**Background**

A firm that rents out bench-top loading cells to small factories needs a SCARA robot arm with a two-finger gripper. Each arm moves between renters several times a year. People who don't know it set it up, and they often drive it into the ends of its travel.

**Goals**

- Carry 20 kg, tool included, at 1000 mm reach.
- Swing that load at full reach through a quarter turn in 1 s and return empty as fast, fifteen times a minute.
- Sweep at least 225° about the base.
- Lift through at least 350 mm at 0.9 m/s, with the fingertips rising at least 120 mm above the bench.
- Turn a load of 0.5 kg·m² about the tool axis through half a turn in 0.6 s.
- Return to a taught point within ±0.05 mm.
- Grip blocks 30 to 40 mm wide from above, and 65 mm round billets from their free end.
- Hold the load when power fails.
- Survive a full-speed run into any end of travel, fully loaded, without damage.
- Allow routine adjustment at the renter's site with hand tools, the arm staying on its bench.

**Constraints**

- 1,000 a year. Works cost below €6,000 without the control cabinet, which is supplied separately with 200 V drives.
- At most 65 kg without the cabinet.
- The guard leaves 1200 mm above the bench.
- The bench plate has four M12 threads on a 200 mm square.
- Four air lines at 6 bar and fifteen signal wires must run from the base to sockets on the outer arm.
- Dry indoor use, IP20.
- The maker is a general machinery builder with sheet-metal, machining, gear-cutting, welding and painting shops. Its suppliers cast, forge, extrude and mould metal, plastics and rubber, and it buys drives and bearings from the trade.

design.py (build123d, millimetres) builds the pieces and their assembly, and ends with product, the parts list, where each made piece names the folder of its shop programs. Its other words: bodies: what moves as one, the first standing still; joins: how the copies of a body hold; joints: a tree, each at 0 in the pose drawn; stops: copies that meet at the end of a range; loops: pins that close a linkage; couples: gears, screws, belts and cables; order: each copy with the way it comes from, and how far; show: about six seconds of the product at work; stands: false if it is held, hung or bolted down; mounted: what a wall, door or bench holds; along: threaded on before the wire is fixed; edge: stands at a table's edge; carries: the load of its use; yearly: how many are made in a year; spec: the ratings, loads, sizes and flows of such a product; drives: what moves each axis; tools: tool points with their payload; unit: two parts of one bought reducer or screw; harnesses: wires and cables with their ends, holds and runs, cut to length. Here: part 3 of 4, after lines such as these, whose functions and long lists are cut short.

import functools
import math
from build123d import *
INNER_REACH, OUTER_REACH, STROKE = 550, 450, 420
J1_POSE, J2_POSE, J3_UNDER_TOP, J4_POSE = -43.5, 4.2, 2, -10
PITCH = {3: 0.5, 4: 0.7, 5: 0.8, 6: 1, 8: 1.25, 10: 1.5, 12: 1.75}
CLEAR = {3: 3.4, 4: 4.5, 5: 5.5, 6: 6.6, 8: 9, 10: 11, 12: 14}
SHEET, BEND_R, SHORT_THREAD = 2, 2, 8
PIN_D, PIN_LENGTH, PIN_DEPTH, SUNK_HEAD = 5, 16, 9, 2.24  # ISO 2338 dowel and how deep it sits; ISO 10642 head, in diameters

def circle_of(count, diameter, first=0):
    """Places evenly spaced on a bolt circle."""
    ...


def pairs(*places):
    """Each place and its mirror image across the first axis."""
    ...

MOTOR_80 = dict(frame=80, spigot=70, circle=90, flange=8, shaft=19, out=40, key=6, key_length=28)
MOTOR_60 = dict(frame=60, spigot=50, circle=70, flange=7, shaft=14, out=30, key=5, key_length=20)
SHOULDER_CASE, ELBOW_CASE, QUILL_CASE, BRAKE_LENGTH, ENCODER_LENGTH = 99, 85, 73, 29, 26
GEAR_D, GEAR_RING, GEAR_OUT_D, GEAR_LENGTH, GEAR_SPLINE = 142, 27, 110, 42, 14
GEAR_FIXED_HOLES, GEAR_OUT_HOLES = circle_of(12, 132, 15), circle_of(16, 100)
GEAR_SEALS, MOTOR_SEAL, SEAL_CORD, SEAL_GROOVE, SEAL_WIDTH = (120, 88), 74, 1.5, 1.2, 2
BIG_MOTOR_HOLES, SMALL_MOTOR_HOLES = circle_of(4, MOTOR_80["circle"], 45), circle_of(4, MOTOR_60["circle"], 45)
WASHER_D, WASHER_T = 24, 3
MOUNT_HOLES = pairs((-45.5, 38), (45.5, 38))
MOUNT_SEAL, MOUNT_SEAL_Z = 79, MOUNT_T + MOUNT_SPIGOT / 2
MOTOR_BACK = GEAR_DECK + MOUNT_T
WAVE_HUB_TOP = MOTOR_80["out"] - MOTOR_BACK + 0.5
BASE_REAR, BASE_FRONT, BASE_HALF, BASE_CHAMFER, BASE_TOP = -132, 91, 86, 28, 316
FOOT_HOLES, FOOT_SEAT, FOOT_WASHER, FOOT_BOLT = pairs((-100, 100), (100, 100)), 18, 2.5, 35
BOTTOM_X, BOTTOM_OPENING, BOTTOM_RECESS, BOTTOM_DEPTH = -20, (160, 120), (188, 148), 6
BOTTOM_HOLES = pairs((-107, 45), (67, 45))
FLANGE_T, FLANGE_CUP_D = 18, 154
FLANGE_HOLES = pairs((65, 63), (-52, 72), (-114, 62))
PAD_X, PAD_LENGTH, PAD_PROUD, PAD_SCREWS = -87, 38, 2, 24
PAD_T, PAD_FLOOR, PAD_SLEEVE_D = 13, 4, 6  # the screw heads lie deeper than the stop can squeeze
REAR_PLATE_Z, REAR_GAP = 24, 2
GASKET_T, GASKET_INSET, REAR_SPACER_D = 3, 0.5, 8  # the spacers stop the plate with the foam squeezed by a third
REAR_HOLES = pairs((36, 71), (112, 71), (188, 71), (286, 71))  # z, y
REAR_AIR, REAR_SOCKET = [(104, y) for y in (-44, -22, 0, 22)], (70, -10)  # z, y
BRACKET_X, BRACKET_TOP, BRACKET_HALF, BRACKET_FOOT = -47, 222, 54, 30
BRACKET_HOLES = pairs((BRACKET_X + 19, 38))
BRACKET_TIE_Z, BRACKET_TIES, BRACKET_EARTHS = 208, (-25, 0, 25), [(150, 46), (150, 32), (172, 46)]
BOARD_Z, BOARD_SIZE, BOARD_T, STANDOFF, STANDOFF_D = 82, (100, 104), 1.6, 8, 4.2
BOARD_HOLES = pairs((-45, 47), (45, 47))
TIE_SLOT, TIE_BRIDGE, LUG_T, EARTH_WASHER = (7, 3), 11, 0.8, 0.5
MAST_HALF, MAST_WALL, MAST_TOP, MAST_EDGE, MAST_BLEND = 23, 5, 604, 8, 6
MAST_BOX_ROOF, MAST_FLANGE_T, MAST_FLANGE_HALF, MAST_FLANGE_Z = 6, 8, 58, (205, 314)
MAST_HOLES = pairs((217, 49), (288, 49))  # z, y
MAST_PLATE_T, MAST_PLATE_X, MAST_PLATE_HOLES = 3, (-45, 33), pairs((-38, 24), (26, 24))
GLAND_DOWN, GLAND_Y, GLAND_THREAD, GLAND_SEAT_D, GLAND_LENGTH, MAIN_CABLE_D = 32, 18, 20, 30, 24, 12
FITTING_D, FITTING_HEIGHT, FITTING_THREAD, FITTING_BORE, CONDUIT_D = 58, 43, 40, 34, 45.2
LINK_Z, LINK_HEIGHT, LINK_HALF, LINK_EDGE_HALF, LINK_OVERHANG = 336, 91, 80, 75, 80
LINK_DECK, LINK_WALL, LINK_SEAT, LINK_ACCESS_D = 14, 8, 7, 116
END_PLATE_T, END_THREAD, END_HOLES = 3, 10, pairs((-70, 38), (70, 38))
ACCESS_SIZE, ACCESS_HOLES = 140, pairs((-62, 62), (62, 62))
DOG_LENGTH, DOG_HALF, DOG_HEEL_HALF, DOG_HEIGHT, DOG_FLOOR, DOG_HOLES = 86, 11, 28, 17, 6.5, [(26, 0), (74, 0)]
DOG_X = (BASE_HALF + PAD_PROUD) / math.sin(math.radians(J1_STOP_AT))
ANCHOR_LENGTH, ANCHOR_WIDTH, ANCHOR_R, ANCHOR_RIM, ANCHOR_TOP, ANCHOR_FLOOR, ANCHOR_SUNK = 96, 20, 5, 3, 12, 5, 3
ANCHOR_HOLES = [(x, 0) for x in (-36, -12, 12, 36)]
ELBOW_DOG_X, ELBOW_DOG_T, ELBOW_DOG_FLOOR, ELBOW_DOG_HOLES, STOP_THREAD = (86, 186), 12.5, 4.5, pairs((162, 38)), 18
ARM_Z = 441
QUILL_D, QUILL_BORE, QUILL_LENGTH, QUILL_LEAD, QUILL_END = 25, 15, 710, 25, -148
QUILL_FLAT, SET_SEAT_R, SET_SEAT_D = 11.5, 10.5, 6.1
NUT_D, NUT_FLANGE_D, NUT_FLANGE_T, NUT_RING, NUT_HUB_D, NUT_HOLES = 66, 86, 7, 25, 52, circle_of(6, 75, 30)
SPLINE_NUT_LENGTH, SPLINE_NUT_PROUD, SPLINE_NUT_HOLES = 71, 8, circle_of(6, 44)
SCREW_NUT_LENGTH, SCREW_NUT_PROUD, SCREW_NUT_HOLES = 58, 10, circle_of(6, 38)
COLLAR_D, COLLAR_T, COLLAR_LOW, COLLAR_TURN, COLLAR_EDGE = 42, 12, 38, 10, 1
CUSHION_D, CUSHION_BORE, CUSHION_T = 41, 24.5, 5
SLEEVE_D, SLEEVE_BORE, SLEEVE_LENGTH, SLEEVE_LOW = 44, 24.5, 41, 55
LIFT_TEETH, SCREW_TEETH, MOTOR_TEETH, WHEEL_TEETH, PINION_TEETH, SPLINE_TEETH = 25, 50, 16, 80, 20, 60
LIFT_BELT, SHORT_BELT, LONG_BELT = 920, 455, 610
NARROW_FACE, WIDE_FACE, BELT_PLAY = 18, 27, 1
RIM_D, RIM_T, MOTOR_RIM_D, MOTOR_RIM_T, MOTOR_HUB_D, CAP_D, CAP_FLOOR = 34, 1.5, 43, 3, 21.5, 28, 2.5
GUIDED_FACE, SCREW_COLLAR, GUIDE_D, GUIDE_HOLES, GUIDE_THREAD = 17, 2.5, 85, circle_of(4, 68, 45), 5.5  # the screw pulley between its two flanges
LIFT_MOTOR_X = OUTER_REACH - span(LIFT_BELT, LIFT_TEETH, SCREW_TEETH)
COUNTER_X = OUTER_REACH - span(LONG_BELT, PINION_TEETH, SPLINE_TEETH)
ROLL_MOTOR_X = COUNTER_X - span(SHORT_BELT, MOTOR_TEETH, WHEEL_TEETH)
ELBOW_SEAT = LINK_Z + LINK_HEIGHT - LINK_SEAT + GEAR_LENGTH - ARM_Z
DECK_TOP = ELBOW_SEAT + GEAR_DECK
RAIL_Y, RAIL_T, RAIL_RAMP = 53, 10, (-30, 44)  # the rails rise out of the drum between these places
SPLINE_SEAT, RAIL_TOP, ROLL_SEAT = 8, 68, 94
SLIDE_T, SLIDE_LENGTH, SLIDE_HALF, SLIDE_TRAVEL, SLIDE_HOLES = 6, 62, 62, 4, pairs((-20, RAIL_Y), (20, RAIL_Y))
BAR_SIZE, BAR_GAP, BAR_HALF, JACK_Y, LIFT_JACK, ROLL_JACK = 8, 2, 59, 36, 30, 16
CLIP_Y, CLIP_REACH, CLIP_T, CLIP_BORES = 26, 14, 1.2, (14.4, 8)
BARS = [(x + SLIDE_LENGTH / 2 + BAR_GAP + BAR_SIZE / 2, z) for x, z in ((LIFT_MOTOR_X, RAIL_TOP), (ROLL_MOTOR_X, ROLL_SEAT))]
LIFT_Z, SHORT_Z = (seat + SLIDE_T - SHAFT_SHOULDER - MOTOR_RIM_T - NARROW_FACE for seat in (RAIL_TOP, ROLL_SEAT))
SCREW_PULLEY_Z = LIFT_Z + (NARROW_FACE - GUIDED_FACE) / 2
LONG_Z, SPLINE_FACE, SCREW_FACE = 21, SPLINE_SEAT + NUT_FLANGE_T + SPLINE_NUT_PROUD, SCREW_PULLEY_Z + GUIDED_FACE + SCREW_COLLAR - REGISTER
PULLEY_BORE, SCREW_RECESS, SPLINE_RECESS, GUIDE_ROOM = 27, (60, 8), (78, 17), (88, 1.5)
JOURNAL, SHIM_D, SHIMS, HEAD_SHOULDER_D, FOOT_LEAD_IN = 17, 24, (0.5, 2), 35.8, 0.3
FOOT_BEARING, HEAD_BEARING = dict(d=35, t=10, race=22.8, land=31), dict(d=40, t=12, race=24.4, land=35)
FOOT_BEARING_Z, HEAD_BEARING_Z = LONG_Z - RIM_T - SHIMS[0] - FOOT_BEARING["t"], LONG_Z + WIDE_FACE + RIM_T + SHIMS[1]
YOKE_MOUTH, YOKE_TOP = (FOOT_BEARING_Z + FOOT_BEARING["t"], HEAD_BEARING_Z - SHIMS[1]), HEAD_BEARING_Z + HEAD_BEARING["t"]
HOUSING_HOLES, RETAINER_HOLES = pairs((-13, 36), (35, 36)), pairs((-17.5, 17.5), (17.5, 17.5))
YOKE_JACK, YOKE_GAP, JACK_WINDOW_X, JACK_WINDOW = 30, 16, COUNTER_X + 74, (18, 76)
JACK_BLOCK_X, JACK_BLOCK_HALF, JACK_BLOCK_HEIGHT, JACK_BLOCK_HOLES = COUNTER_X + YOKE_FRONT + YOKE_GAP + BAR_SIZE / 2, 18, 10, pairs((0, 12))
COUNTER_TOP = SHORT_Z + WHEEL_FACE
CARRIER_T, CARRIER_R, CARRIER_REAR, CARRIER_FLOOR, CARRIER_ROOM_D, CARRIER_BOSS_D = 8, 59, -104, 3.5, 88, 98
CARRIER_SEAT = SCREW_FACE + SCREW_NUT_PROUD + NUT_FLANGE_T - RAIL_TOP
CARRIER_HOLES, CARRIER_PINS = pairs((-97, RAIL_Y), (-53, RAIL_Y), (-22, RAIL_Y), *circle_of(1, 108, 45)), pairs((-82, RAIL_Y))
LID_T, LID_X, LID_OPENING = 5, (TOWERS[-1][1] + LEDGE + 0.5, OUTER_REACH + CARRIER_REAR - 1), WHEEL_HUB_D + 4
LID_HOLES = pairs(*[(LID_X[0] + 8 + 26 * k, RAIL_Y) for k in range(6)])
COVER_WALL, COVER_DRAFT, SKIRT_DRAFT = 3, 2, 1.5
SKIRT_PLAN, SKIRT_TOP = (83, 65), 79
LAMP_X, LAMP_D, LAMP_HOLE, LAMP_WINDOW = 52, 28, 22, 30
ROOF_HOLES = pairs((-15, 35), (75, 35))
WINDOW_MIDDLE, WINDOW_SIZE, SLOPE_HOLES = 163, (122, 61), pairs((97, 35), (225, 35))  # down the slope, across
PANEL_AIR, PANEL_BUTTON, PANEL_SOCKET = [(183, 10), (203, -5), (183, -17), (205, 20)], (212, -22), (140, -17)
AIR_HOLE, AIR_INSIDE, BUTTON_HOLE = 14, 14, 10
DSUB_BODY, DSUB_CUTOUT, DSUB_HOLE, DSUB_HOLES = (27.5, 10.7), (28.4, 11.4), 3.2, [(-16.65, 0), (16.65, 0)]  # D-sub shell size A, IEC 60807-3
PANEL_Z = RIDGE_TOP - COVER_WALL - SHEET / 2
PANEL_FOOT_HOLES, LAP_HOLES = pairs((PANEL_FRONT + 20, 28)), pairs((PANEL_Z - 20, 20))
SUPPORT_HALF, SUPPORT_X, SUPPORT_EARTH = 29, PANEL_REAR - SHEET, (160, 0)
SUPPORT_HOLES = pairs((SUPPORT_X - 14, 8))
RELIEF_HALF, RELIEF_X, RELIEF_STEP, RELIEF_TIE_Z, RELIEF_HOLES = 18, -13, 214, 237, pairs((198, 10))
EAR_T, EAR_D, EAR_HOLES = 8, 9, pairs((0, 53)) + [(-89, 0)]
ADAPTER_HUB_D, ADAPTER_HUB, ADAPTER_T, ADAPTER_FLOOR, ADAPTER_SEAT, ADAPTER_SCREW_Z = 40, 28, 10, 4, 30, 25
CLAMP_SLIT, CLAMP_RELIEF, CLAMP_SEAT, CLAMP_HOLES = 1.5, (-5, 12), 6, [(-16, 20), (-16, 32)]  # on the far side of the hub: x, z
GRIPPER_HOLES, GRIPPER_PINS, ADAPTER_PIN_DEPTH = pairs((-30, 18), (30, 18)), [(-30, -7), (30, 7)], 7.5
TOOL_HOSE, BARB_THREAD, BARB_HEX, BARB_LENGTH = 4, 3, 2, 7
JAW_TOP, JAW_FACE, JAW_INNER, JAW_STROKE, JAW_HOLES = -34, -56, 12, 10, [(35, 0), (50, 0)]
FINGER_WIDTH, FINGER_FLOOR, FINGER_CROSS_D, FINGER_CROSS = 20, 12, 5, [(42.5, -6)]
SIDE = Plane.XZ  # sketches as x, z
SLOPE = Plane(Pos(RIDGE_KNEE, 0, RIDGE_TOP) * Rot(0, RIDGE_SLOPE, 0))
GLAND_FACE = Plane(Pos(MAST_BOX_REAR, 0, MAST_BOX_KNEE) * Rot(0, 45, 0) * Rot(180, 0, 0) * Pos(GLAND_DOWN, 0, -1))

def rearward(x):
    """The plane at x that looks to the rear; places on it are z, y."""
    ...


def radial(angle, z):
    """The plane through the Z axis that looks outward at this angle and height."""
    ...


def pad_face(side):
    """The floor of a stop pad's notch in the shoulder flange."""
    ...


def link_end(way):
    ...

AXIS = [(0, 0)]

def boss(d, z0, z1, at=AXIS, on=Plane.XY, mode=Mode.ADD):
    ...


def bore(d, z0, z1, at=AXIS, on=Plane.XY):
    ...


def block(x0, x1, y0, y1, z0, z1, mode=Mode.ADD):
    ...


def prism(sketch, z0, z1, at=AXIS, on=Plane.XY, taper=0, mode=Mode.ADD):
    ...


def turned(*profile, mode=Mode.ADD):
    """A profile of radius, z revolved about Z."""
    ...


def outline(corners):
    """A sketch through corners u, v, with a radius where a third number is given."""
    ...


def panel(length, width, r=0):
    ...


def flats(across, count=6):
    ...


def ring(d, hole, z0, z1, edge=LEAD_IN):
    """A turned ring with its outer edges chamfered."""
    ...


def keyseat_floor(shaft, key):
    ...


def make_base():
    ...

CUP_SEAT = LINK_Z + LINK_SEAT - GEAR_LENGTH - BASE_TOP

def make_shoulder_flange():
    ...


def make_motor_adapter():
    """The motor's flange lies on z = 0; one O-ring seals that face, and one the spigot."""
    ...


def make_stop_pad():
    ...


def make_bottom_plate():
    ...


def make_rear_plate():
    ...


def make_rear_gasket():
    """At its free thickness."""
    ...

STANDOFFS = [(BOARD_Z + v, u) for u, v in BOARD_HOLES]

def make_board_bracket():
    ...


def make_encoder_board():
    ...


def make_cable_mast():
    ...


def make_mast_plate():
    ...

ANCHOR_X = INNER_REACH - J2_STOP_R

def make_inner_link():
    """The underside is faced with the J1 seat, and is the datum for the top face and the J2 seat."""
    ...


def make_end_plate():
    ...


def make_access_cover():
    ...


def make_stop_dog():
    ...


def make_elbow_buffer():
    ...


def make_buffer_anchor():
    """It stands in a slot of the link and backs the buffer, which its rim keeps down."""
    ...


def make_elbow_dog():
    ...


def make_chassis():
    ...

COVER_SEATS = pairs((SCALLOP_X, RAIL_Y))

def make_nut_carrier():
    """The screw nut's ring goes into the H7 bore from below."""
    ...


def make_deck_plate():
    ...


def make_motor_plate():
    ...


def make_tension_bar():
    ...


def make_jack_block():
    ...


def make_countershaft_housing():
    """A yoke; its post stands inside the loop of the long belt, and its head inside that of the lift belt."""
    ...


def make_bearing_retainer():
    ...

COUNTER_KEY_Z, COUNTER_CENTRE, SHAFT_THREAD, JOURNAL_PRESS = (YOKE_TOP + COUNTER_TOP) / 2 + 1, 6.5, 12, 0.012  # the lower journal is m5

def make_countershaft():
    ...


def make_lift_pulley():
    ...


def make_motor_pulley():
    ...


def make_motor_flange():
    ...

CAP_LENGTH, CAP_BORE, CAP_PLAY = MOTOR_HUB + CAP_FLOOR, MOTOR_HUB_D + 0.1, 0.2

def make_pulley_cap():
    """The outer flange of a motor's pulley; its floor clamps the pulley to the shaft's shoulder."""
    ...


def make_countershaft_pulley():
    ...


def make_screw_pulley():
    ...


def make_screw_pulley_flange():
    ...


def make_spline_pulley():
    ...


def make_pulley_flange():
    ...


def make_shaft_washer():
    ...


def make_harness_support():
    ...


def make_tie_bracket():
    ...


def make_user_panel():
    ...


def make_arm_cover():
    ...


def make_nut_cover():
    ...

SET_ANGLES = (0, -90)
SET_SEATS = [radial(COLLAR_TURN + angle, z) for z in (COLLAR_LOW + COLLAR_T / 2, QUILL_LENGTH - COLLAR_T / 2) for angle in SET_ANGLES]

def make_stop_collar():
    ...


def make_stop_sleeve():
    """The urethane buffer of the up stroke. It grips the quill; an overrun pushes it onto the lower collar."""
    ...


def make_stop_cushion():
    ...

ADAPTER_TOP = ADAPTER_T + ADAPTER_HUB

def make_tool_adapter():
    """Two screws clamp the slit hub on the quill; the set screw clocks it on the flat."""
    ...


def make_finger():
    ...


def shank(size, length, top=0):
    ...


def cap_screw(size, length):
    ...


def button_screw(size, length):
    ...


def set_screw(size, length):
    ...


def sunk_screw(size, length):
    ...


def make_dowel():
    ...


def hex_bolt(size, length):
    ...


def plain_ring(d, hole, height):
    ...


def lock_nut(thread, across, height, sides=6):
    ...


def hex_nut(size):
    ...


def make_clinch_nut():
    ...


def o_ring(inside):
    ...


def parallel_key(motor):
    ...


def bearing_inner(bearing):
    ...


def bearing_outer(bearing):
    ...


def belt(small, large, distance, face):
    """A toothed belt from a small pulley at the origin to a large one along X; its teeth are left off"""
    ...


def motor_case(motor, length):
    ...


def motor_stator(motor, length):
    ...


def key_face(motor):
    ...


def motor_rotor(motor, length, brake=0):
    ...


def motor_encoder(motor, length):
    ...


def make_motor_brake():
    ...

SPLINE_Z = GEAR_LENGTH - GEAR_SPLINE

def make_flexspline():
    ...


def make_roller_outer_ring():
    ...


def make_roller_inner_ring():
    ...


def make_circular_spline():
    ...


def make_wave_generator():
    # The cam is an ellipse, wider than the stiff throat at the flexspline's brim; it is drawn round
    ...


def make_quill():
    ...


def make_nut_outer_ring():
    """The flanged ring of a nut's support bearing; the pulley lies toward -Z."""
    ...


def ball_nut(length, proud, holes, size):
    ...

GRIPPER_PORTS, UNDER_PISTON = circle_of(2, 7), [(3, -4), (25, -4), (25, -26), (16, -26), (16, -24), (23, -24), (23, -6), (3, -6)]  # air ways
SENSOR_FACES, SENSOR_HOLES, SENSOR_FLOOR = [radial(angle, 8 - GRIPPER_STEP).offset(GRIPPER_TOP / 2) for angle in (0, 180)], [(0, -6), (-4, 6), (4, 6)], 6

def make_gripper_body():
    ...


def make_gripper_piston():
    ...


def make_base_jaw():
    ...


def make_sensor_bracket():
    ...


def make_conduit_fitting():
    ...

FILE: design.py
def make_cable_gland():
    with BuildPart() as gland:
        boss(GLAND_THREAD, -6, 8)
        prism(flats(24), 0, 4)
        prism(flats(24), 7, 16)
        turned((0, 16), (11.5, 16), (11.5, GLAND_LENGTH, 4.5), (0, GLAND_LENGTH))
        bore(MAIN_CABLE_D, -6, GLAND_LENGTH)
    return gland.part


def p_clip(d):
    eye = [(CLIP_REACH, CLIP_T + d / 2)]
    with BuildPart() as strap:
        block(-4.5, 4.5, -5, CLIP_REACH, 0, 2 * CLIP_T)
        boss(d + 2 * CLIP_T, -4.5, 4.5, eye, Plane.YZ)
        bore(d, -4.5, 4.5, eye, Plane.YZ)
        bore(CLEAR[4], 0, 2 * CLIP_T)
    return strap.part


def air_fitting(hose):
    with BuildPart() as fitting:
        boss(AIR_HOLE, -AIR_INSIDE, 0)
        prism(flats(17), 0, 5)
        turned((0, 5), (7.5, 5), (7.5, 18), (4.5, 18), (4.5, 20), (6.5, 20), (6.5, 22, 1), (0, 22))
        bore(2 * hose / 3, -AIR_INSIDE, 22)
        bore(hose, 8, 22)
        bore(6, -AIR_INSIDE, -1)
    return fitting.part


def make_hose_barb():
    with BuildPart() as barb:
        boss(3, -BARB_THREAD, 0)
        prism(flats(4.5), 0, BARB_HEX)
        turned((0, 0), (1.3, 0), (1.3, BARB_LENGTH - 2.5), (1.7, BARB_LENGTH - 2.5), (1.2, BARB_LENGTH), (0, BARB_LENGTH))
        bore(1.5, -BARB_THREAD, BARB_LENGTH)
    return barb.part


LAMP_DEPTH, BUTTON_DEPTH, SOCKET_DEPTH = 18, 16, 7


def make_lamp_body():
    with BuildPart() as lamp:
        ring(LAMP_D, 0, 0, 6)
        boss(LAMP_HOLE, -10, 0)
        boss(16, -LAMP_DEPTH, 0)
    return lamp.part


def make_lamp_lens():
    with BuildPart() as lens:
        turned((0, 6), (11.5, 6), (11.5, 17, 9.5), (0, 17))
    return lens.part


def make_brake_button():
    with BuildPart() as button:
        ring(13.5, 0, 0, 8)
        boss(BUTTON_HOLE, -BUTTON_DEPTH, 0)
    return button.part


def make_button_cap():
    with BuildPart() as cap:
        turned((0, 8), (5, 8), (5, 13, 1.5), (0, 13))
    return cap.part


def make_user_socket():
    with BuildPart() as socket:
        prism(panel(39.2, 12.5, 1), 0, 1)
        prism(outline([(-13, 3.9, 2), (13, 3.9, 2), (11.6, -3.9, 2), (-11.6, -3.9, 2)]), 1, 7)
        prism(panel(*DSUB_BODY, 2), -SOCKET_DEPTH, 0)
        bore(DSUB_HOLE, 0, 1, DSUB_HOLES)
        bore(1.1, 3, 7, [(1.37 * k, 1.42 * (1 if k % 2 else -1)) for k in range(-7, 8)])
    return socket.part


def make_socket_post():
    with BuildPart() as post:
        shank(3, 6)
        prism(flats(5), 0, 5)
        bore(2.4, 1, 5)
    return post.part


# ---- Where each link and unit stands
BASE = Pos(0, 0, FOOT_BOLT - FOOT_SEAT - FOOT_WASHER)  # the table top; the foot bolts reach down into it
LINK = BASE * Pos(0, 0, LINK_Z) * Rot(0, 0, J1_POSE)
ARM = LINK * Pos(INNER_REACH, 0, ARM_Z - LINK_Z) * Rot(0, 0, J2_POSE)
NOSE = ARM * Pos(OUTER_REACH, 0)
FLIP = Rot(180, 0, 0)
GEARS = [BASE * Pos(0, 0, BASE_TOP + CUP_SEAT), ARM * Pos(0, 0, ELBOW_SEAT) * FLIP]
OUTPUTS = [gear * Rot(0, 0, turn) for gear, turn in zip(GEARS, (J1_POSE, J2_POSE))]
BIG_MOTORS = [gear * Pos(0, 0, -MOTOR_BACK) for gear in GEARS]
SLIDES = [ARM * Pos(LIFT_MOTOR_X, 0, RAIL_TOP), ARM * Pos(ROLL_MOTOR_X, 0, ROLL_SEAT)]
SMALL_MOTORS = [slide * Pos(0, 0, SLIDE_T) * FLIP for slide in SLIDES]
PULLEYS = [ARM * Pos(LIFT_MOTOR_X, 0, LIFT_Z), ARM * Pos(ROLL_MOTOR_X, 0, SHORT_Z), ARM * Pos(COUNTER_X, 0, LONG_Z)]
HOUSING = ARM * Pos(COUNTER_X, 0)
BEARINGS = [HOUSING * Pos(0, 0, z) for z in (HEAD_BEARING_Z, FOOT_BEARING_Z)]
WASHERS = [gear * Pos(0, 0, WAVE_HUB_TOP) for gear in GEARS] + [HOUSING * Pos(0, 0, COUNTER_TOP)]
JACK_BLOCK = ARM * Pos(JACK_BLOCK_X, 0, SPLINE_SEAT)
TENSIONERS = [ARM * Pos(x, 0, z) for x, z in BARS]
CLIPS = [TENSIONERS[1] * Rot(0, 0, turn) * Pos(0, CLIP_Y, BAR_SIZE) for turn in (0, 180)]
CARRIER = NOSE * Pos(0, 0, RAIL_TOP)
SCREW_NUT = CARRIER * Pos(0, 0, CARRIER_SEAT - NUT_FLANGE_T)
SCREW_PULLEY = NOSE * Pos(0, 0, SCREW_PULLEY_Z)
GUIDES = [SCREW_PULLEY * Pos(0, 0, GUIDED_FACE), SCREW_PULLEY * FLIP]
SPLINE_RING = NOSE * Pos(0, 0, SPLINE_SEAT + NUT_FLANGE_T) * FLIP
ROLL = NOSE * Rot(0, 0, J4_POSE)
QUILL = ROLL * Pos(0, 0, QUILL_END)
COLLARS = [QUILL * Pos(0, 0, z) * Rot(0, 0, COLLAR_TURN) for z in (COLLAR_LOW, QUILL_LENGTH - COLLAR_T)]
TOOL = QUILL * Pos(0, 0, ADAPTER_SEAT - ADAPTER_TOP)
JAWS = [TOOL, TOOL * Rot(0, 0, 180)]
SENSORS = [TOOL * face.location for face in SENSOR_FACES]
ACCESS = [LINK * Pos(0, 0, LINK_HEIGHT), LINK * Pos(INNER_REACH, 0) * FLIP]
DOG, BUFFER = LINK * Pos(DOG_X, 0) * FLIP, LINK * Pos(ANCHOR_X, 0, LINK_HEIGHT)
ENDS = [LINK * link_end(way).location for way in (-1, 1)]
FLANGE, MAST_END, BACK = BASE * Pos(0, 0, BASE_TOP), BASE * Pos(0, 0, MAST_TOP), BASE * rearward(BASE_REAR).location
PADS = [FLANGE * pad_face(side).location for side in (-1, 1)]
REAR = BACK * Pos(0, 0, REAR_GAP)
UPRIGHT = BASE * rearward(BRACKET_X + SHEET / 2).location
BOARD = BASE * Plane((BRACKET_X + SHEET / 2 - STANDOFF, 0, BOARD_Z), (0, -1, 0), (-1, 0, 0)).location
ROOF, PANEL = ARM * Pos(0, 0, PANEL_Z - SHEET / 2), ARM * SLOPE.offset(-COVER_WALL - SHEET).location
FITTINGS = [MAST_END * Pos(0, 0, MAST_PLATE_T), ROOF * Pos(0, 0, SHEET)]
LAMP, BUTTON = ROOF * Pos(LAMP_X, 0, SHEET), PANEL * Pos(*PANEL_BUTTON, SHEET)
SOCKETS = [REAR * Pos(*REAR_SOCKET, SHEET) * Rot(0, 0, 90), PANEL * Pos(*PANEL_SOCKET, SHEET)]
SUPPORT = ARM * rearward(SUPPORT_X).location
EARTHS = [UPRIGHT * Pos(*place, SHEET) for place in BRACKET_EARTHS] + [SUPPORT * Pos(*SUPPORT_EARTH, -SHEET / 2) * FLIP]


def on(frames, places, z=0, turn=Location()):
    """The places at height z in each frame."""
    return [frame * Pos(u, v, z) * turn for frame in (frames if isinstance(frames, list) else [frames]) for u, v in places]


AIR = on(REAR, REAR_AIR, SHEET) + on(PANEL, PANEL_AIR, SHEET)
GLANDS = on(BASE * GLAND_FACE.location, pairs((0, GLAND_Y)))
JACKS = on(TENSIONERS, pairs((BAR_SIZE / 2, JACK_Y)), BAR_SIZE / 2, Rot(0, 90, 0)) + on(JACK_BLOCK, [(BAR_SIZE / 2, 0)], JACK_BLOCK_HEIGHT / 2, Rot(0, 90, 0))
BARBS = on(TOOL, GRIPPER_PORTS)
CLINCHED = {
    "Board bracket-1": on(BASE, BRACKET_HOLES, BOTTOM_DEPTH + SHEET) + on(EARTHS[:-1], AXIS, -SHEET, FLIP),
    "Harness support-1": on(EARTHS[-1], AXIS, -SHEET, FLIP),
    "Tie bracket-1": on(SUPPORT, RELIEF_HOLES, -1.5 * SHEET, FLIP),
    "User panel-1": on(SUPPORT, LAP_HOLES, -1.5 * SHEET, FLIP) + on(ROOF, ROOF_HOLES, 0, FLIP) + on(PANEL, SLOPE_HOLES, 0, FLIP),
}
CLINCH_NUTS = [(sheet, place) for sheet, places in CLINCHED.items() for place in places]


def copies(piece, places):
    return [place * piece for place in places]


if __name__ == "__main__":
    assembly = Compound(children=[
        BASE * make_base(),  # Base-1
        *copies(plain_ring(24, 13, FOOT_WASHER), on(BASE, FOOT_HOLES, FOOT_SEAT)),  # Foot washer
        *copies(hex_bolt(12, FOOT_BOLT), on(BASE, FOOT_HOLES, FOOT_SEAT + FOOT_WASHER)),  # Foot bolt
        BASE * Pos(0, 0, BOTTOM_DEPTH - SHEET) * make_bottom_plate(),  # Bottom plate-1
        *copies(button_screw(4, 10), on(BASE, BOTTOM_HOLES, BOTTOM_DEPTH - SHEET, FLIP)),  # Bottom screw
        BASE * Pos(0, 0, BOTTOM_DEPTH) * make_board_bracket(),  # Board bracket-1
        *copies(make_clinch_nut(), [place for _, place in CLINCH_NUTS]),  # Clinch nut
        *copies(button_screw(4, 6), on(BASE, BRACKET_HOLES, BOTTOM_DEPTH - SHEET, FLIP)),  # Bracket screw
        *copies(plain_ring(STANDOFF_D, 3, STANDOFF), on(UPRIGHT, STANDOFFS)),  # Standoff
        BOARD * make_encoder_board(),  # Encoder board-1
        *copies(button_screw(3, 6), on(BOARD, BOARD_HOLES, BOARD_T)),  # Board screw
        *copies(plain_ring(8, 4.3, EARTH_WASHER), on(EARTHS, AXIS, LUG_T)),  # Earth lock washer
        *copies(button_screw(4, 6), on(EARTHS, AXIS, LUG_T + EARTH_WASHER)),  # Earth screw
        BACK * make_rear_gasket(),  # Rear gasket-1
        *copies(plain_ring(REAR_SPACER_D, 4.3, REAR_GAP), on(BACK, REAR_HOLES)),  # Rear spacer
        REAR * make_rear_plate(),  # Rear plate-1
        *copies(button_screw(4, 10), on(REAR, REAR_HOLES, SHEET)),  # Rear screw
        FLANGE * make_shoulder_flange(),  # Shoulder flange-1
        *copies(cap_screw(8, 25), on(BASE, FLANGE_HOLES, BASE_TOP + FLANGE_T / 2)),  # Flange screw
        *copies(make_stop_pad(), PADS),  # Stop pad
        *copies(plain_ring(PAD_SLEEVE_D, 4.3, PAD_FLOOR), on(PADS, circle_of(2, PAD_SCREWS))),  # Pad sleeve
        *copies(button_screw(4, 10), on(PADS, circle_of(2, PAD_SCREWS), PAD_FLOOR)),  # Pad screw
        BASE * make_cable_mast(),  # Cable mast-1
        *copies(cap_screw(6, 16), on(BACK, MAST_HOLES, MAST_FLANGE_T)),  # Mast screw
        MAST_END * make_mast_plate(),  # Mast plate-1
        *copies(sunk_screw(3, 8), on(FITTINGS[0], MAST_PLATE_HOLES)),  # Mast plate screw
        *copies(make_cable_gland(), GLANDS),  # Cable gland
        *copies(make_conduit_fitting(), FITTINGS),  # Conduit fitting
        *copies(lock_nut(FITTING_THREAD, 46, 5, 8), [MAST_END, ROOF]),  # Conduit nut

        BIG_MOTORS[0] * motor_case(MOTOR_80, SHOULDER_CASE),  # Shoulder motor-1
        BIG_MOTORS[0] * motor_stator(MOTOR_80, SHOULDER_CASE),  # Shoulder stator-1
        BIG_MOTORS[0] * motor_rotor(MOTOR_80, SHOULDER_CASE),  # Shoulder rotor-1
        BIG_MOTORS[0] * motor_encoder(MOTOR_80, SHOULDER_CASE),  # Shoulder encoder-1
        BIG_MOTORS[1] * motor_case(MOTOR_80, ELBOW_CASE),  # Elbow motor-1
        BIG_MOTORS[1] * motor_stator(MOTOR_80, ELBOW_CASE),  # Elbow stator-1
        BIG_MOTORS[1] * motor_rotor(MOTOR_80, ELBOW_CASE),  # Elbow rotor-1
        BIG_MOTORS[1] * motor_encoder(MOTOR_80, ELBOW_CASE),  # Elbow encoder-1
        *copies(cap_screw(5, 16), on(BIG_MOTORS, BIG_MOTOR_HOLES, -MOTOR_80["flange"], FLIP)),  # Joint motor screw
        *copies(make_motor_adapter(), BIG_MOTORS),  # Motor adapter
        *copies(cap_screw(5, 18), on(BIG_MOTORS, MOUNT_HOLES, 0, FLIP)),  # Motor adapter screw
        *copies(o_ring(MOUNT_SEAL), on(BIG_MOTORS, AXIS, MOUNT_SEAL_Z)),  # Spigot O-ring
        *copies(parallel_key(MOTOR_80), [motor * key_face(MOTOR_80).location for motor in BIG_MOTORS]),  # Generator key
        *copies(make_flexspline(), GEARS),  # Flexspline
        *copies(make_roller_outer_ring(), GEARS),  # Crossed roller outer ring
        *copies(make_roller_inner_ring(), OUTPUTS),  # Crossed roller inner ring
        *copies(make_circular_spline(), OUTPUTS),  # Circular spline
        *copies(make_wave_generator(), GEARS),  # Wave generator
        *copies(o_ring(MOTOR_SEAL), on(BIG_MOTORS, AXIS, SEAL_GROOVE / 2)),  # Motor O-ring
        *copies(o_ring(GEAR_SEALS[0]), on(GEARS, AXIS, SEAL_GROOVE / 2)),  # Housing O-ring
        *copies(o_ring(GEAR_SEALS[1]), on(GEARS, AXIS, GEAR_LENGTH - SEAL_GROOVE / 2)),  # Output O-ring
        *copies(cap_screw(5, 35), on(GEARS, GEAR_FIXED_HOLES, GEAR_RING)),  # Reducer screw
        *copies(make_shaft_washer(), WASHERS),  # Shaft washer
        *copies(cap_screw(5, 12), on(WASHERS, AXIS, WASHER_T)),  # Shaft screw

        LINK * make_inner_link(),  # Inner link-1
        *copies(cap_screw(5, 30), on(OUTPUTS, GEAR_OUT_HOLES, GEAR_LENGTH + LINK_DECK - LINK_SEAT)),  # Link screw
        *copies(make_access_cover(), ACCESS),  # Access cover
        *copies(cap_screw(4, 12), on(ACCESS, ACCESS_HOLES, SHEET)),  # Access screw
        *copies(make_end_plate(), ENDS),  # End plate
        *copies(button_screw(4, 10), on(ENDS, END_HOLES, END_PLATE_T)),  # End screw
        DOG * make_stop_dog(),  # Stop dog-1
        *copies(cap_screw(10, 20), on(DOG, DOG_HOLES, DOG_FLOOR)),  # Shoulder stop screw
        BUFFER * make_elbow_buffer(),  # Elbow buffer-1
        BUFFER * make_buffer_anchor(),  # Buffer anchor-1
        *copies(cap_screw(6, 20), on(BUFFER, ANCHOR_HOLES, ANCHOR_FLOOR)),  # Buffer screw

        ARM * make_chassis(),  # Chassis-1
        ARM * FLIP * make_elbow_dog(),  # Elbow dog-1
        *copies(cap_screw(8, 20), on(ARM * FLIP, ELBOW_DOG_HOLES, ELBOW_DOG_FLOOR)),  # Elbow stop screw
        SPLINE_RING * make_nut_outer_ring(),  # Spline nut bearing ring-1
        SPLINE_RING * Rot(0, 0, -J4_POSE) * ball_nut(SPLINE_NUT_LENGTH, SPLINE_NUT_PROUD, SPLINE_NUT_HOLES, 5),  # Spline nut-1
        *copies(cap_screw(5, 14), on([SPLINE_RING, SCREW_NUT], NUT_HOLES, 0, FLIP)),  # Nut flange screw
        ROLL * Pos(0, 0, LONG_Z) * make_spline_pulley(),  # Spline pulley-1
        *copies(cap_screw(5, 16), on(ROLL, SPLINE_NUT_HOLES, LONG_Z + WIDE_FACE - SPLINE_RECESS[1])),  # Spline pulley screw
        CARRIER * make_nut_carrier(),  # Nut carrier-1
        *copies(cap_screw(4, 12), on(CARRIER, CARRIER_HOLES, CARRIER_FLOOR)),  # Carrier screw
        *copies(make_dowel(), on(CARRIER, CARRIER_PINS, -PIN_DEPTH) + on(TOOL, GRIPPER_PINS, -PIN_DEPTH)),  # Dowel
        ARM * Pos(0, 0, RAIL_TOP) * make_deck_plate(),  # Deck plate-1
        *copies(sunk_screw(5, 16), on(ARM, LID_HOLES, RAIL_TOP + LID_T)),  # Deck screw
        SCREW_NUT * make_nut_outer_ring(),  # Screw nut bearing ring-1
        SCREW_NUT * ball_nut(SCREW_NUT_LENGTH, SCREW_NUT_PROUD, SCREW_NUT_HOLES, 6),  # Ball screw nut-1
        SCREW_PULLEY * make_screw_pulley(),  # Screw pulley-1
        *copies(make_screw_pulley_flange(), GUIDES),  # Screw pulley flange
        *copies(button_screw(3, 6), on(GUIDES, GUIDE_HOLES, RIM_T)),  # Pulley flange screw
        *copies(cap_screw(6, 16), on(SCREW_PULLEY, SCREW_NUT_HOLES, SCREW_RECESS[1], FLIP)),  # Screw pulley screw
        QUILL * make_quill(),  # Quill-1

        *copies(make_motor_plate(), SLIDES),  # Motor plate
        *copies(motor_case(MOTOR_60, QUILL_CASE), SMALL_MOTORS),  # Quill motor
        *copies(motor_stator(MOTOR_60, QUILL_CASE), SMALL_MOTORS),  # Quill stator
        *copies(motor_rotor(MOTOR_60, QUILL_CASE, BRAKE_LENGTH), SMALL_MOTORS),  # Quill rotor
        *copies(make_motor_brake(), SMALL_MOTORS),  # Quill brake
        *copies(motor_encoder(MOTOR_60, QUILL_CASE + BRAKE_LENGTH), SMALL_MOTORS),  # Quill encoder
        *copies(cap_screw(5, 12), on(SMALL_MOTORS, SMALL_MOTOR_HOLES, -MOTOR_60["flange"], FLIP)),  # Quill motor screw
        *copies(parallel_key(MOTOR_60), [motor * key_face(MOTOR_60).location for motor in SMALL_MOTORS]),  # Pulley key
        HOUSING * radial(0, COUNTER_KEY_Z).offset(keyseat_floor(JOURNAL, MOTOR_60["key"])).location * parallel_key(MOTOR_60),  # Pulley key-3
        *copies(make_motor_flange(), on(PULLEYS[:2], AXIS, NARROW_FACE)),  # Motor flange
        PULLEYS[0] * make_lift_pulley(),  # Lift pulley-1
        PULLEYS[1] * make_motor_pulley(),  # Motor pulley-1
        *copies(make_pulley_cap(), PULLEYS[:2]),  # Pulley cap
        *copies(button_screw(5, 12), on(PULLEYS[:2], AXIS, -CAP_LENGTH, FLIP)),  # Pulley screw
        *copies(cap_screw(4, 16), on(SLIDES, SLIDE_HOLES, SLIDE_T)),  # Motor plate screw
        HOUSING * make_countershaft_housing(),  # Countershaft housing-1
        *copies(plain_ring(10, 5.3, 1), on(HOUSING, HOUSING_HOLES, 0, FLIP)),  # Housing washer
        *copies(cap_screw(5, 20), on(HOUSING, HOUSING_HOLES, -1, FLIP)),  # Housing screw
        BEARINGS[0] * bearing_inner(HEAD_BEARING),  # Bearing inner ring-1
        BEARINGS[0] * bearing_outer(HEAD_BEARING),  # Bearing outer ring-1
        BEARINGS[1] * bearing_inner(FOOT_BEARING),  # Lower bearing inner ring-1
        BEARINGS[1] * bearing_outer(FOOT_BEARING),  # Lower bearing outer ring-1
        HOUSING * Pos(0, 0, YOKE_MOUTH[0]) * plain_ring(SHIM_D, JOURNAL + 0.1, SHIMS[0]),  # Bearing shim-1
        HOUSING * Pos(0, 0, YOKE_MOUTH[1]) * plain_ring(SHIM_D, JOURNAL + 0.1, SHIMS[1]),  # Bearing spacer-1
        HOUSING * Pos(0, 0, YOKE_TOP) * make_bearing_retainer(),  # Bearing retainer-1
        *copies(button_screw(3, 8), on(HOUSING, RETAINER_HOLES, YOKE_TOP + SHEET)),  # Retainer screw
        HOUSING * make_countershaft(),  # Countershaft-1
        *copies(make_pulley_flange(), [PULLEYS[2] * Pos(0, 0, z) for z in (-RIM_T, WIDE_FACE)]),  # Pulley flange
        HOUSING * Pos(0, 0, SHORT_Z) * make_countershaft_pulley(),  # Countershaft pulley-1
        JACK_BLOCK * make_jack_block(),  # Jack block-1
        PULLEYS[0] * belt(LIFT_TEETH, SCREW_TEETH, OUTER_REACH - LIFT_MOTOR_X, NARROW_FACE),  # Lift belt-1
        PULLEYS[1] * belt(MOTOR_TEETH, WHEEL_TEETH, COUNTER_X - ROLL_MOTOR_X, NARROW_FACE),  # Short roll belt-1
        PULLEYS[2] * belt(PINION_TEETH, SPLINE_TEETH, OUTER_REACH - COUNTER_X, WIDE_FACE),  # Long roll belt-1
        *copies(make_tension_bar(), TENSIONERS),  # Tension bar
        *copies(cap_screw(4, 16), on(TENSIONERS, pairs((0, RAIL_Y)), BAR_SIZE) + on(JACK_BLOCK, JACK_BLOCK_HOLES, JACK_BLOCK_HEIGHT)),  # Bar screw
        *copies(hex_bolt(4, LIFT_JACK), on(JACKS[:2], AXIS, LIFT_JACK - BAR_SIZE - BAR_GAP)),  # Lift jack screw
        *copies(hex_bolt(4, ROLL_JACK), on(JACKS[2:4], AXIS, ROLL_JACK - BAR_SIZE - BAR_GAP)),  # Roll jack screw
        JACKS[4] * Pos(0, 0, YOKE_JACK - BAR_SIZE - YOKE_GAP) * hex_bolt(4, YOKE_JACK),  # Yoke jack screw-1
        *copies(hex_nut(4), JACKS),  # Jack nut
        CLIPS[0] * p_clip(CLIP_BORES[0]),  # Hose clip-1
        CLIPS[1] * p_clip(CLIP_BORES[1]),  # Lead clip-1
        *copies(button_screw(4, 10), on(CLIPS, AXIS, 2 * CLIP_T)),  # Clip screw

        ARM * make_harness_support(),  # Harness support-1
        ARM * make_user_panel(),  # User panel-1
        ARM * make_tie_bracket(),  # Tie bracket-1
        *copies(button_screw(4, 6), on(SUPPORT, LAP_HOLES + RELIEF_HOLES, SHEET / 2)),  # Lap screw
        *copies(cap_screw(4, 8), on(ARM, SUPPORT_HOLES, DECK_TOP + SHEET) + on(ARM, PANEL_FOOT_HOLES, RAIL_TOP + CARRIER_T + SHEET)),  # Support screw
        *copies(air_fitting(6), AIR[:-2]),  # Air fitting
        *copies(air_fitting(TOOL_HOSE), AIR[-2:]),  # Reducing air fitting
        *copies(lock_nut(AIR_HOLE, 17, 4), on(AIR, AXIS, -SHEET)),  # Air fitting nut
        *copies(make_user_socket(), SOCKETS),  # User socket
        *copies(make_socket_post(), on(SOCKETS, DSUB_HOLES, 1)),  # Socket post
        *copies(hex_nut(3), on(SOCKETS, DSUB_HOLES, -SHEET, FLIP * Rot(0, 0, 90))),  # Socket post nut
        LAMP * make_lamp_body(),  # Lamp-1
        LAMP * make_lamp_lens(),  # Lamp lens-1
        LAMP * Pos(0, 0, -SHEET) * lock_nut(LAMP_HOLE, 27, 4),  # Lamp nut-1
        BUTTON * make_brake_button(),  # Brake button-1
        BUTTON * make_button_cap(),  # Brake button cap-1

        BUTTON * Pos(0, 0, -SHEET) * lock_nut(BUTTON_HOLE, 13, 2.5),  # Button nut-1
        ARM * make_arm_cover(),  # Arm cover-1
        *copies(button_screw(4, 8), on(ROOF, ROOF_HOLES, SHEET + COVER_WALL) + on(PANEL, SLOPE_HOLES, SHEET + COVER_WALL)),  # Roof screw
        *copies(button_screw(4, 10), on(ARM, COVER_SEATS, SKIRT_TOP)),  # Cover screw
        NOSE * make_nut_cover(),  # Nut cover-1
        *copies(cap_screw(3, 14), on(NOSE, EAR_HOLES, -EAR_T, FLIP)),  # Nut cover screw

        QUILL * Pos(0, 0, SLEEVE_LOW) * make_stop_sleeve(),  # Stop sleeve-1
        *copies(make_stop_collar(), COLLARS),  # Stop collar
        COLLARS[1] * Pos(0, 0, -CUSHION_T) * make_stop_cushion(),  # Stop cushion-1
        *copies(set_screw(6, 10), [QUILL * seat.offset(SET_SEAT_R + 10).location for seat in SET_SEATS]),  # Collar set screw
        TOOL * make_tool_adapter(),  # Tool adapter-1
        TOOL * radial(0, ADAPTER_SCREW_Z).offset(QUILL_FLAT + 8).location * set_screw(8, 8),  # Adapter set screw-1
        *copies(cap_screw(4, 16), on(TOOL * SIDE.location, CLAMP_HOLES, -CLAMP_SEAT, FLIP)),  # Adapter clamp screw
        *copies(make_hose_barb(), BARBS),  # Hose barb
        TOOL * make_gripper_body(),  # Gripper body-1
        TOOL * make_gripper_piston(),  # Gripper piston-1
        *copies(make_base_jaw(), JAWS),  # Base jaw
        *copies(make_sensor_bracket(), SENSORS),  # Sensor bracket
        *copies(cap_screw(3, 12), on(SENSORS, SENSOR_HOLES, SENSOR_FLOOR)),  # Sensor screw
        *copies(cap_screw(5, 12), on(TOOL, GRIPPER_HOLES, ADAPTER_FLOOR)),  # Gripper screw
        *copies(make_finger(), on(JAWS, AXIS, JAW_FACE)),  # Finger
        *copies(cap_screw(6, 20), on(JAWS, JAW_HOLES, JAW_FACE - FINGER_FLOOR, FLIP)),  # Finger screw
    ])


# ---- The product
def spot(frame, x=0, y=0, z=0):
    return [round(v, 4) for v in (frame * Pos(x, y, z)).position]


def heading(frame, x=0, y=0, z=1):
    return [round(v, 6) for v in ((frame * Pos(x, y, z)).position - frame.position).normalized()]


def named(piece, count, batch=1):
    """The names of one batch of copies."""
    return [f"{piece}-{k + 1}" for k in range((batch - 1) * count, batch * count)]


def made(name, material, finish):
    return {name: {"folder": name.lower().replace(" ", "_"), "material": material, "finish": finish}}


def unit(bought, **parts):
    """The parts of one bought unit: finish, material, grams and threads of each."""
    return {name.replace("_", " "): dict(zip(("finish", "material", "grams", "threads"), facts), bought=bought) for name, facts in parts.items()}


def threads(size, z0, z1, at=AXIS, male=False, pitch=None, face=Plane.XY):
    return [{"male": male, "d": size, "pitch": pitch or PITCH[size], "from": spot(face.location, x, y, z0), "to": spot(face.location, x, y, z1)} for x, y in at]


def servo(name, bought, motor, grams):
    shaft = threads(5, motor["out"], motor["out"] - SHAFT_THREAD)
    looks = {"motor": ("black paint", "aluminium"), "stator": ("copper", "steel"), "rotor": ("steel", "steel"), "encoder": ("black plastic", "PBT-GF30"), "brake": ("dark grey paint", "steel")}
    return unit(bought, **{f"{name} {part}": (*look, g, *[shaft] * (part == "rotor")) for (part, look), g in zip(looks.items(), grams)})


def put(names, way=(0, 0, 1), travel=60):
    return {"put": [names] if isinstance(names, str) else names, "from": list(way), "travel": travel}


def group(name, *steps):
    return {"group": name, "steps": list(steps)}


UP, BELOW, BEHIND = (0, 0, 1), (0, 0, -1), (-1, 0, 0)
AHEAD = heading(ARM, 1, 0, 0)
WHITE = "#f1efe9"
CAST, ALLOY, SHEET_ALLOY, SHEET_STEEL, BAR_STEEL = "aluminium A356", "aluminium 6061-T6", "aluminium 5052-H32", "steel DC01", "free-cutting steel 11SMnPb30"
# Cap screws are class 10.9. Thread locker holds set screws, stop and pad screws, and all screws in parts that turn
SCREWS = {
    "ISO4762 M3x12": ["Sensor screw"], "ISO4762 M3x14": ["Nut cover screw"], "ISO4762 M4x8": ["Support screw"],
    "ISO4762 M4x12": ["Access screw", "Carrier screw"], "ISO4762 M4x16": ["Motor plate screw", "Bar screw", "Adapter clamp screw"], "ISO4762 M5x20": ["Housing screw"], "ISO7089 M5": ["Housing washer"],
    "ISO4762 M5x12": ["Shaft screw", "Quill motor screw", "Gripper screw"], "ISO4762 M5x14": ["Nut flange screw"], "ISO4762 M5x16": ["Joint motor screw", "Spline pulley screw"],
    "ISO4762 M5x30": ["Link screw"], "ISO4762 M5x35": ["Reducer screw"], "ISO4762 M6x16": ["Mast screw", "Screw pulley screw"], "ISO4762 M6x20": ["Finger screw", "Buffer screw"],
    "ISO4762 M8x25": ["Flange screw"], "ISO4762 M5x18": ["Motor adapter screw"], "ISO4762 M10x20": ["Shoulder stop screw"], "ISO4762 M8x20": ["Elbow stop screw"],
    "ISO4017 M12x35": ["Foot bolt"], "ISO7089 M12": ["Foot washer"], "ISO7380 M3x6": ["Board screw", "Pulley flange screw"], "ISO7380 M3x8": ["Retainer screw"], "ISO7380 M4x6": ["Bracket screw", "Earth screw", "Lap screw"],
    "ISO7380 M4x8": ["Roof screw"], "ISO7380 M4x10": ["Rear screw", "Bottom screw", "Pad screw", "End screw", "Cover screw", "Clip screw"], "ISO7380 M5x12": ["Pulley screw"],
    "ISO10642 M3x8": ["Mast plate screw"], "ISO10642 M5x16": ["Deck screw"], f"ISO2338 {PIN_D}x{PIN_LENGTH}": ["Dowel"],
    f"ISO4017 M4x{LIFT_JACK}": ["Lift jack screw"], f"ISO4017 M4x{ROLL_JACK}": ["Roll jack screw"], "ISO4032 M4": ["Jack nut"], "ISO4032 M3": ["Socket post nut"], "CLINCH M4": ["Clinch nut"],
    "ISO4026 M6x10": ["Collar set screw"], "ISO4026 M8x8": ["Adapter set screw"], "STANDOFF M3x8": ["Standoff"],
    "BEARING 6203": ["Bearing inner ring", "Bearing outer ring"], "BEARING 6003": ["Lower bearing inner ring", "Lower bearing outer ring"],
}
PIECES = {
    **made("Base", CAST, f"{WHITE} paint"),
    **made("Bottom plate", SHEET_STEEL, "zinc steel"),
    **made("Board bracket", SHEET_STEEL, "zinc steel"),
    **made("Encoder board", "FR4", "green plastic"),
    **made("Rear gasket", "foam", "black rubber"),
    **made("Rear plate", SHEET_STEEL, f"{WHITE} paint"),
    **made("Shoulder flange", ALLOY, "aluminium"),
    **made("Motor adapter", ALLOY, "aluminium"),
    **made("Stop pad", "TPU", "black plastic"),
    **made("Cable mast", CAST, f"{WHITE} paint"),
    **made("Mast plate", SHEET_ALLOY, f"{WHITE} paint"),
    **made("Inner link", "aluminium 6063-T6", f"{WHITE} paint"),
    **made("Access cover", SHEET_ALLOY, f"{WHITE} paint"),
    **made("End plate", SHEET_ALLOY, f"{WHITE} paint"),
    **made("Stop dog", "steel C45", "zinc steel"),
    **made("Elbow buffer", "TPU", "black plastic"),
    **made("Buffer anchor", "steel C45", "zinc steel"),
    **made("Elbow dog", ALLOY, "black anodised"),
    **made("Shaft washer", SHEET_STEEL, "zinc steel"),
    **made("Chassis", CAST, f"{WHITE} paint"),
    **made("Nut carrier", ALLOY, "aluminium"),
    **made("Spline pulley", ALLOY, "aluminium"),
    **made("Screw pulley", ALLOY, "aluminium"),
    **made("Screw pulley flange", SHEET_STEEL, "zinc steel"),
    **made("Lift pulley", ALLOY, "aluminium"),
    **made("Motor pulley", "steel C45", "blackened steel"),
    **made("Motor flange", SHEET_ALLOY, "aluminium"),
    **made("Pulley cap", ALLOY, "aluminium"),
    **made("Countershaft pulley", ALLOY, "aluminium"),
    **made("Pulley flange", SHEET_STEEL, "zinc steel"),
    **made("Motor plate", "mild steel S235", "zinc steel"),
    **made("Tension bar", BAR_STEEL, "zinc steel"),
    **made("Countershaft housing", ALLOY, "aluminium"),
    **made("Countershaft", "steel C45", "blackened steel"),
    **made("Jack block", BAR_STEEL, "zinc steel"),
    **made("Deck plate", SHEET_ALLOY, "aluminium"),
    **made("Bearing retainer", SHEET_STEEL, "zinc steel"),
    **made("Harness support", SHEET_STEEL, "zinc steel"),
    **made("Tie bracket", SHEET_STEEL, "zinc steel"),
    **made("User panel", SHEET_STEEL, f"{WHITE} paint"),
    **made("Arm cover", "PC-ABS V0", f"{WHITE} plastic"),
    **made("Nut cover", "PC-ABS V0", "#3f9db0 plastic"),
    **made("Stop sleeve", "TPU", "#a8902c plastic"),
    **made("Stop collar", BAR_STEEL, "nickel"),
    **made("Stop cushion", "TPU", "#cdb570 plastic"),
    **made("Tool adapter", ALLOY, "black anodised"),
    **made("Finger", ALLOY, "aluminium"),
    **{name: {"bought": size, "finish": "blackened steel" if "4026" in size or "stop" in name else "zinc steel"} for size, names in SCREWS.items() for name in names},
    "Yoke jack screw": {"bought": f"ISO4017 M4x{YOKE_JACK}", "finish": "zinc steel"},
    "Motor O-ring": {"bought": f"ORING {MOTOR_SEAL}x{SEAL_CORD}", "material": "rubber NBR"},
    "Spigot O-ring": {"bought": f"ORING {MOUNT_SEAL}x{SEAL_CORD}", "material": "rubber NBR"},
    "Housing O-ring": {"bought": f"ORING {GEAR_SEALS[0]}x{SEAL_CORD}", "material": "rubber NBR"},
    "Output O-ring": {"bought": f"ORING {GEAR_SEALS[1]}x{SEAL_CORD}", "material": "rubber NBR"},
    **servo("Shoulder", "AC servo motor 200 V 1000 W, 3.18 N m, 80 frame, 23-bit absolute encoder", MOTOR_80, (750, 1400, 800, 150)),
    **servo("Elbow", "AC servo motor 200 V 750 W, 2.39 N m, 80 frame, 23-bit absolute encoder", MOTOR_80, (680, 1080, 690, 150)),
    **servo("Quill", "AC servo motor 200 V 400 W, 1.27 N m, 60 frame, 24 V brake, 23-bit absolute encoder", MOTOR_60, (350, 540, 320, 90, 400)),
    **unit("strain wave reducer, size 32 hat type with crossed roller bearing (J1 80:1, J2 50:1)",  # two greased units alike but for their teeth share this name
           Flexspline=("steel", "steel", 250), Crossed_roller_outer_ring=("blackened steel", "steel", 920), Circular_spline=("blackened steel", "steel", 420), Wave_generator=("steel", "steel", 680),
           Crossed_roller_inner_ring=("blackened steel", "steel", 790, threads(5, SPLINE_Z, SPLINE_Z - SHAFT_THREAD, GEAR_OUT_HOLES))),
    **unit("ball screw spline shaft 25 x 25 x 710, hollow, hardened and ground, with rotary ball screw nut",
           Quill=("chrome", "bearing steel 100Cr6", 1680), Screw_nut_bearing_ring=("steel", "steel", 310),
           Ball_screw_nut=("steel", "steel", 540, threads(6, -SCREW_NUT_PROUD, SHAFT_THREAD - SCREW_NUT_PROUD, SCREW_NUT_HOLES))),
    **unit("rotary ball spline nut, size 25, with angular contact bearing",  # it comes matched to the shaft in one set, and is slid off for fitting
           Spline_nut_bearing_ring=("steel", "steel", 310), Spline_nut=("steel", "steel", 590, threads(5, -SPLINE_NUT_PROUD, SHAFT_THREAD - SPLINE_NUT_PROUD, SPLINE_NUT_HOLES))),
    **unit("pneumatic cylinder, two-jaw parallel gripper type, size 100, 10 mm a jaw, 660 N at 6 bar",
           Gripper_body=("#8f8468 paint", "aluminium", 520, threads(5, 0, -10, GRIPPER_HOLES) + threads(3, 0, -BARB_THREAD - 1, GRIPPER_PORTS)
                         + [t for face in SENSOR_FACES for t in threads(3, 0, -8, SENSOR_HOLES, face=face)]), Gripper_piston=("steel", "steel", 80),
           Base_jaw=("blackened steel", "steel", 100, threads(6, JAW_FACE, JAW_FACE + 10, JAW_HOLES)), Sensor_bracket=("black plastic", "PA6", 5)),
    **unit(f"toothed belt 16 AT5/{LIFT_BELT}, high-performance polyurethane with steel cords", Lift_belt=("black rubber", "TPU", 53)),
    **unit(f"toothed belt 16 AT5/{SHORT_BELT}, high-performance polyurethane with steel cords", Short_roll_belt=("black rubber", "TPU", 26)),
    **unit(f"toothed belt 25 AT5/{LONG_BELT}, high-performance polyurethane with steel cords", Long_roll_belt=("black rubber", "TPU", 55)),
    **unit(f"shim ring DIN 988 {JOURNAL} x {SHIM_D} x {SHIMS[0]}", Bearing_shim=("steel", "steel", 0.9)),
    **unit(f"shim ring DIN 988 {JOURNAL} x {SHIM_D} x {SHIMS[1]}", Bearing_spacer=("steel", "steel", 3.5)),
    **unit("barb fitting M3 with sealing ring, for 4 x 2.5 hose", Hose_barb=("nickel", "brass", 0.6, threads(3, 0, -BARB_THREAD, male=True))),
    **unit("parallel key DIN 6885 A 6x6x28", Generator_key=("steel", "steel C45", 7.5)),
    **unit("parallel key DIN 6885 A 5x5x20", Pulley_key=("steel", "steel C45", 3.7)),
    **unit(f"swivel fitting M40x1.5 for corrugated conduit of {FITTING_BORE} bore", Conduit_fitting=("black plastic", "PA6", 60, threads(FITTING_THREAD, 0, -10, male=True, pitch=1.5))),  # its head turns on its foot
    **unit("lock nut M40x1.5", Conduit_nut=("black plastic", "PA6", 4, threads(FITTING_THREAD, 0, -5, pitch=1.5))),
    **unit("serrated lock washer DIN 6798 A 4.3", Earth_lock_washer=("zinc steel", "spring steel", 0.15)),
    **unit(f"round spacer {REAR_SPACER_D} x 4.3 x {REAR_GAP}", Rear_spacer=("zinc steel", "steel", 0.55)),
    **unit(f"round spacer {PAD_SLEEVE_D} x 4.3 x {PAD_FLOOR}", Pad_sleeve=("zinc steel", "steel", 0.45)),
    **unit("P-clip 14 mm", Hose_clip=("black plastic", "PA6", 1)),
    **unit("P-clip 8 mm", Lead_clip=("black plastic", "PA6", 0.7)),
    **unit("EMC cable gland M20x1.5 with screen spring, black", Cable_gland=("black paint", "brass", 38, threads(GLAND_THREAD, 0, -6, male=True, pitch=1.5))),
    **unit("push-in bulkhead union for 6 mm hose, M14x1", Air_fitting=("nickel", "brass", 30, threads(AIR_HOLE, 0, -AIR_INSIDE, male=True, pitch=1))),
    **unit(f"push-in bulkhead reducing union, 6 to {TOOL_HOSE} mm hose, M14x1", Reducing_air_fitting=("nickel", "brass", 30, threads(AIR_HOLE, 0, -AIR_INSIDE, male=True, pitch=1))),
    **unit("lock nut M14x1", Air_fitting_nut=("nickel", "brass", 3, threads(AIR_HOLE, 0, -4, pitch=1))),
    **unit("D-sub 15 panel socket, solder cups", User_socket=("nickel", "steel", 8)),
    **unit("D-sub jack post M3", Socket_post=("nickel", "brass", 1, threads(3, 0, -6, male=True))),
    **unit("LED pilot lamp 22 mm, 24 V 0.5 W", Lamp=("black plastic", "PC", 12, threads(LAMP_HOLE, 0, -10, male=True, pitch=1.5)), Lamp_lens=("#f0641e plastic", "PC", 3)),
    **unit("lock nut M22x1.5", Lamp_nut=("black plastic", "PA6", 1, threads(LAMP_HOLE, 0, -4, pitch=1.5))),
    **unit("momentary push button 10 mm, 24 V 1 A", Brake_button=("black plastic", "PA6", 4, threads(BUTTON_HOLE, 0, -8, male=True, pitch=0.75)), Brake_button_cap=("white plastic", "PA6", 0.5)),
    **unit("lock nut M10x0.75", Button_nut=("nickel", "brass", 1.5, threads(BUTTON_HOLE, 0, -2.5, pitch=0.75))),
}


def motor_parts(name, k=1):
    return [f"{name} {part}-{k}" for part in ("motor", "stator", "encoder", *["brake"] * (name == "Quill"), "rotor")]


def joint_drive(k, motor, housing):
    """The reducer goes onto its housing, and the motor with its adapter behind it; the wave generator enters by the flexspline's toothed mouth."""
    out, back = heading(GEARS[k - 1]), heading(GEARS[k - 1], z=-1)
    return [put(housing), put(f"Housing O-ring-{k}", out),
            put([f"{part}-{k}" for part in ("Flexspline", "Crossed roller outer ring", "Crossed roller inner ring", "Circular spline")], out),
            put(named("Reducer screw", 12, k), out), put(f"Output O-ring-{k}", out),
            group(f"joint motor {k}", put(motor_parts(motor)), put(f"Generator key-{k}", heading(GEARS[k - 1], 1, 0, 0), 20), put(f"Motor O-ring-{k}", out),
                  put(f"Motor adapter-{k}", out), put(named("Joint motor screw", 4, k), back, 140), put(f"Spigot O-ring-{k}", out)),
            put(f"@joint motor {k}", back, 120), put(named("Motor adapter screw", 4, k), back, 140),
            put(f"Wave generator-{k}", out), put(f"Shaft washer-{k}", out), put(f"Shaft screw-{k}", out)]


def belt_motor(k, name, pulley, band):
    """The belt is looped on between the flanges here, and slides sideways onto its large pulley."""
    return group(name, put(motor_parts("Quill", k)), put(f"Motor plate-{k}", BELOW), put(named("Quill motor screw", 4, k), UP, 140), put(f"Motor flange-{k}", BELOW),
                 put(f"Pulley key-{k}", AHEAD, 20), put(pulley, BELOW), put(band, BELOW), put(f"Pulley cap-{k}", BELOW), put(f"Pulley screw-{k}", BELOW))


def jack(screw, nut):
    return [group(f"{screw} with nut", put(screw), put(nut, heading(ARM, -1, 0, 0), 20)), put(f"@{screw} with nut", AHEAD, 20)]


def tensioner(k):
    jacks = [step for screw, nut in zip(named("Lift jack screw" if k == 1 else "Roll jack screw", 2), named("Jack nut", 2, k)) for step in jack(screw, nut)]
    return [group(f"tensioner {k}", put(f"Tension bar-{k}"), *jacks), put(f"@tensioner {k}", UP, 160), put(named("Bar screw", 2, k))]


def clinched(sheet):
    """A sheet piece and the nuts that are pressed into it."""
    return [put(sheet)] + [put(f"Clinch nut-{k}", heading(place), 6) for k, (into, place) in enumerate(CLINCH_NUTS, 1) if into == sheet]


UNIONS = named("Air fitting", 6) + named("Reducing air fitting", 2)


def user_lines(k):
    out, back = heading(SOCKETS[k - 1]), heading(SOCKETS[k - 1], z=-1)
    steps = [step for fitting, nut in zip(UNIONS[4 * k - 4:], named("Air fitting nut", 4, k)) for step in (put(fitting, out, 30), put(nut, back, 20))]
    return [put(f"User socket-{k}", out, 20), put(named("Socket post", 2, k), out, 20), put(named("Socket post nut", 2, k), back, 20)] + steps


def set_screws(k, hub):
    return [put(name, heading(hub * radial(angle, 0).location), 15) for name, angle in zip(named("Collar set screw", 2, k), SET_ANGLES)]


ORDER = [
    put("Base-1"),
    group("shoulder", *joint_drive(1, "Shoulder", "Shoulder flange-1"),
          *[put(names, heading(pad), 20) for k, pad in enumerate(PADS, 1) for names in (f"Stop pad-{k}", named("Pad sleeve", 2, k), named("Pad screw", 2, k))]),
    put("@shoulder", UP, 200), put(named("Flange screw", 6)),
    group("board", *clinched("Board bracket-1"), put(named("Standoff", 4), (1, 0, 0), 20), put("Bottom plate-1", BELOW), put(named("Bracket screw", 2), BELOW),
          put("Encoder board-1", BEHIND), put(named("Board screw", 4), BEHIND), put(named("Earth lock washer", 3), BEHIND), put(named("Earth screw", 3), BEHIND)),  # out again for their lugs
    put("@board", BELOW, 240), put(named("Bottom screw", 4), BELOW),
    put(named("Foot washer", 4), UP, 20), put(named("Foot bolt", 4)),
    group("link", put("Inner link-1"), put("Stop dog-1", BELOW), put(named("Shoulder stop screw", 2), BELOW), put("Elbow buffer-1"), put("Buffer anchor-1"), put(named("Buffer screw", 4)),
          *[put(names, heading(end), 20) for k, end in enumerate(ENDS, 1) for names in (f"End plate-{k}", named("End screw", 4, k))]),
    put("@link"), put(named("Link screw", 16), UP, 120), put("Access cover-1"), put(named("Access screw", 4)),
    group("elbow", *joint_drive(2, "Elbow", "Chassis-1"), put("Elbow dog-1", BELOW), put(named("Elbow stop screw", 2), BELOW)),
    put("@elbow"), put(named("Link screw", 16, 2), BELOW, 120), put("Access cover-2", BELOW), put(named("Access screw", 4, 2), BELOW),
    put(["Spline nut bearing ring-1", "Spline nut-1"], UP, 130), put(named("Nut flange screw", 6), UP, 80),
    put("Spline pulley-1"), put(named("Spline pulley screw", 6)), put(named("Dowel", 2)),
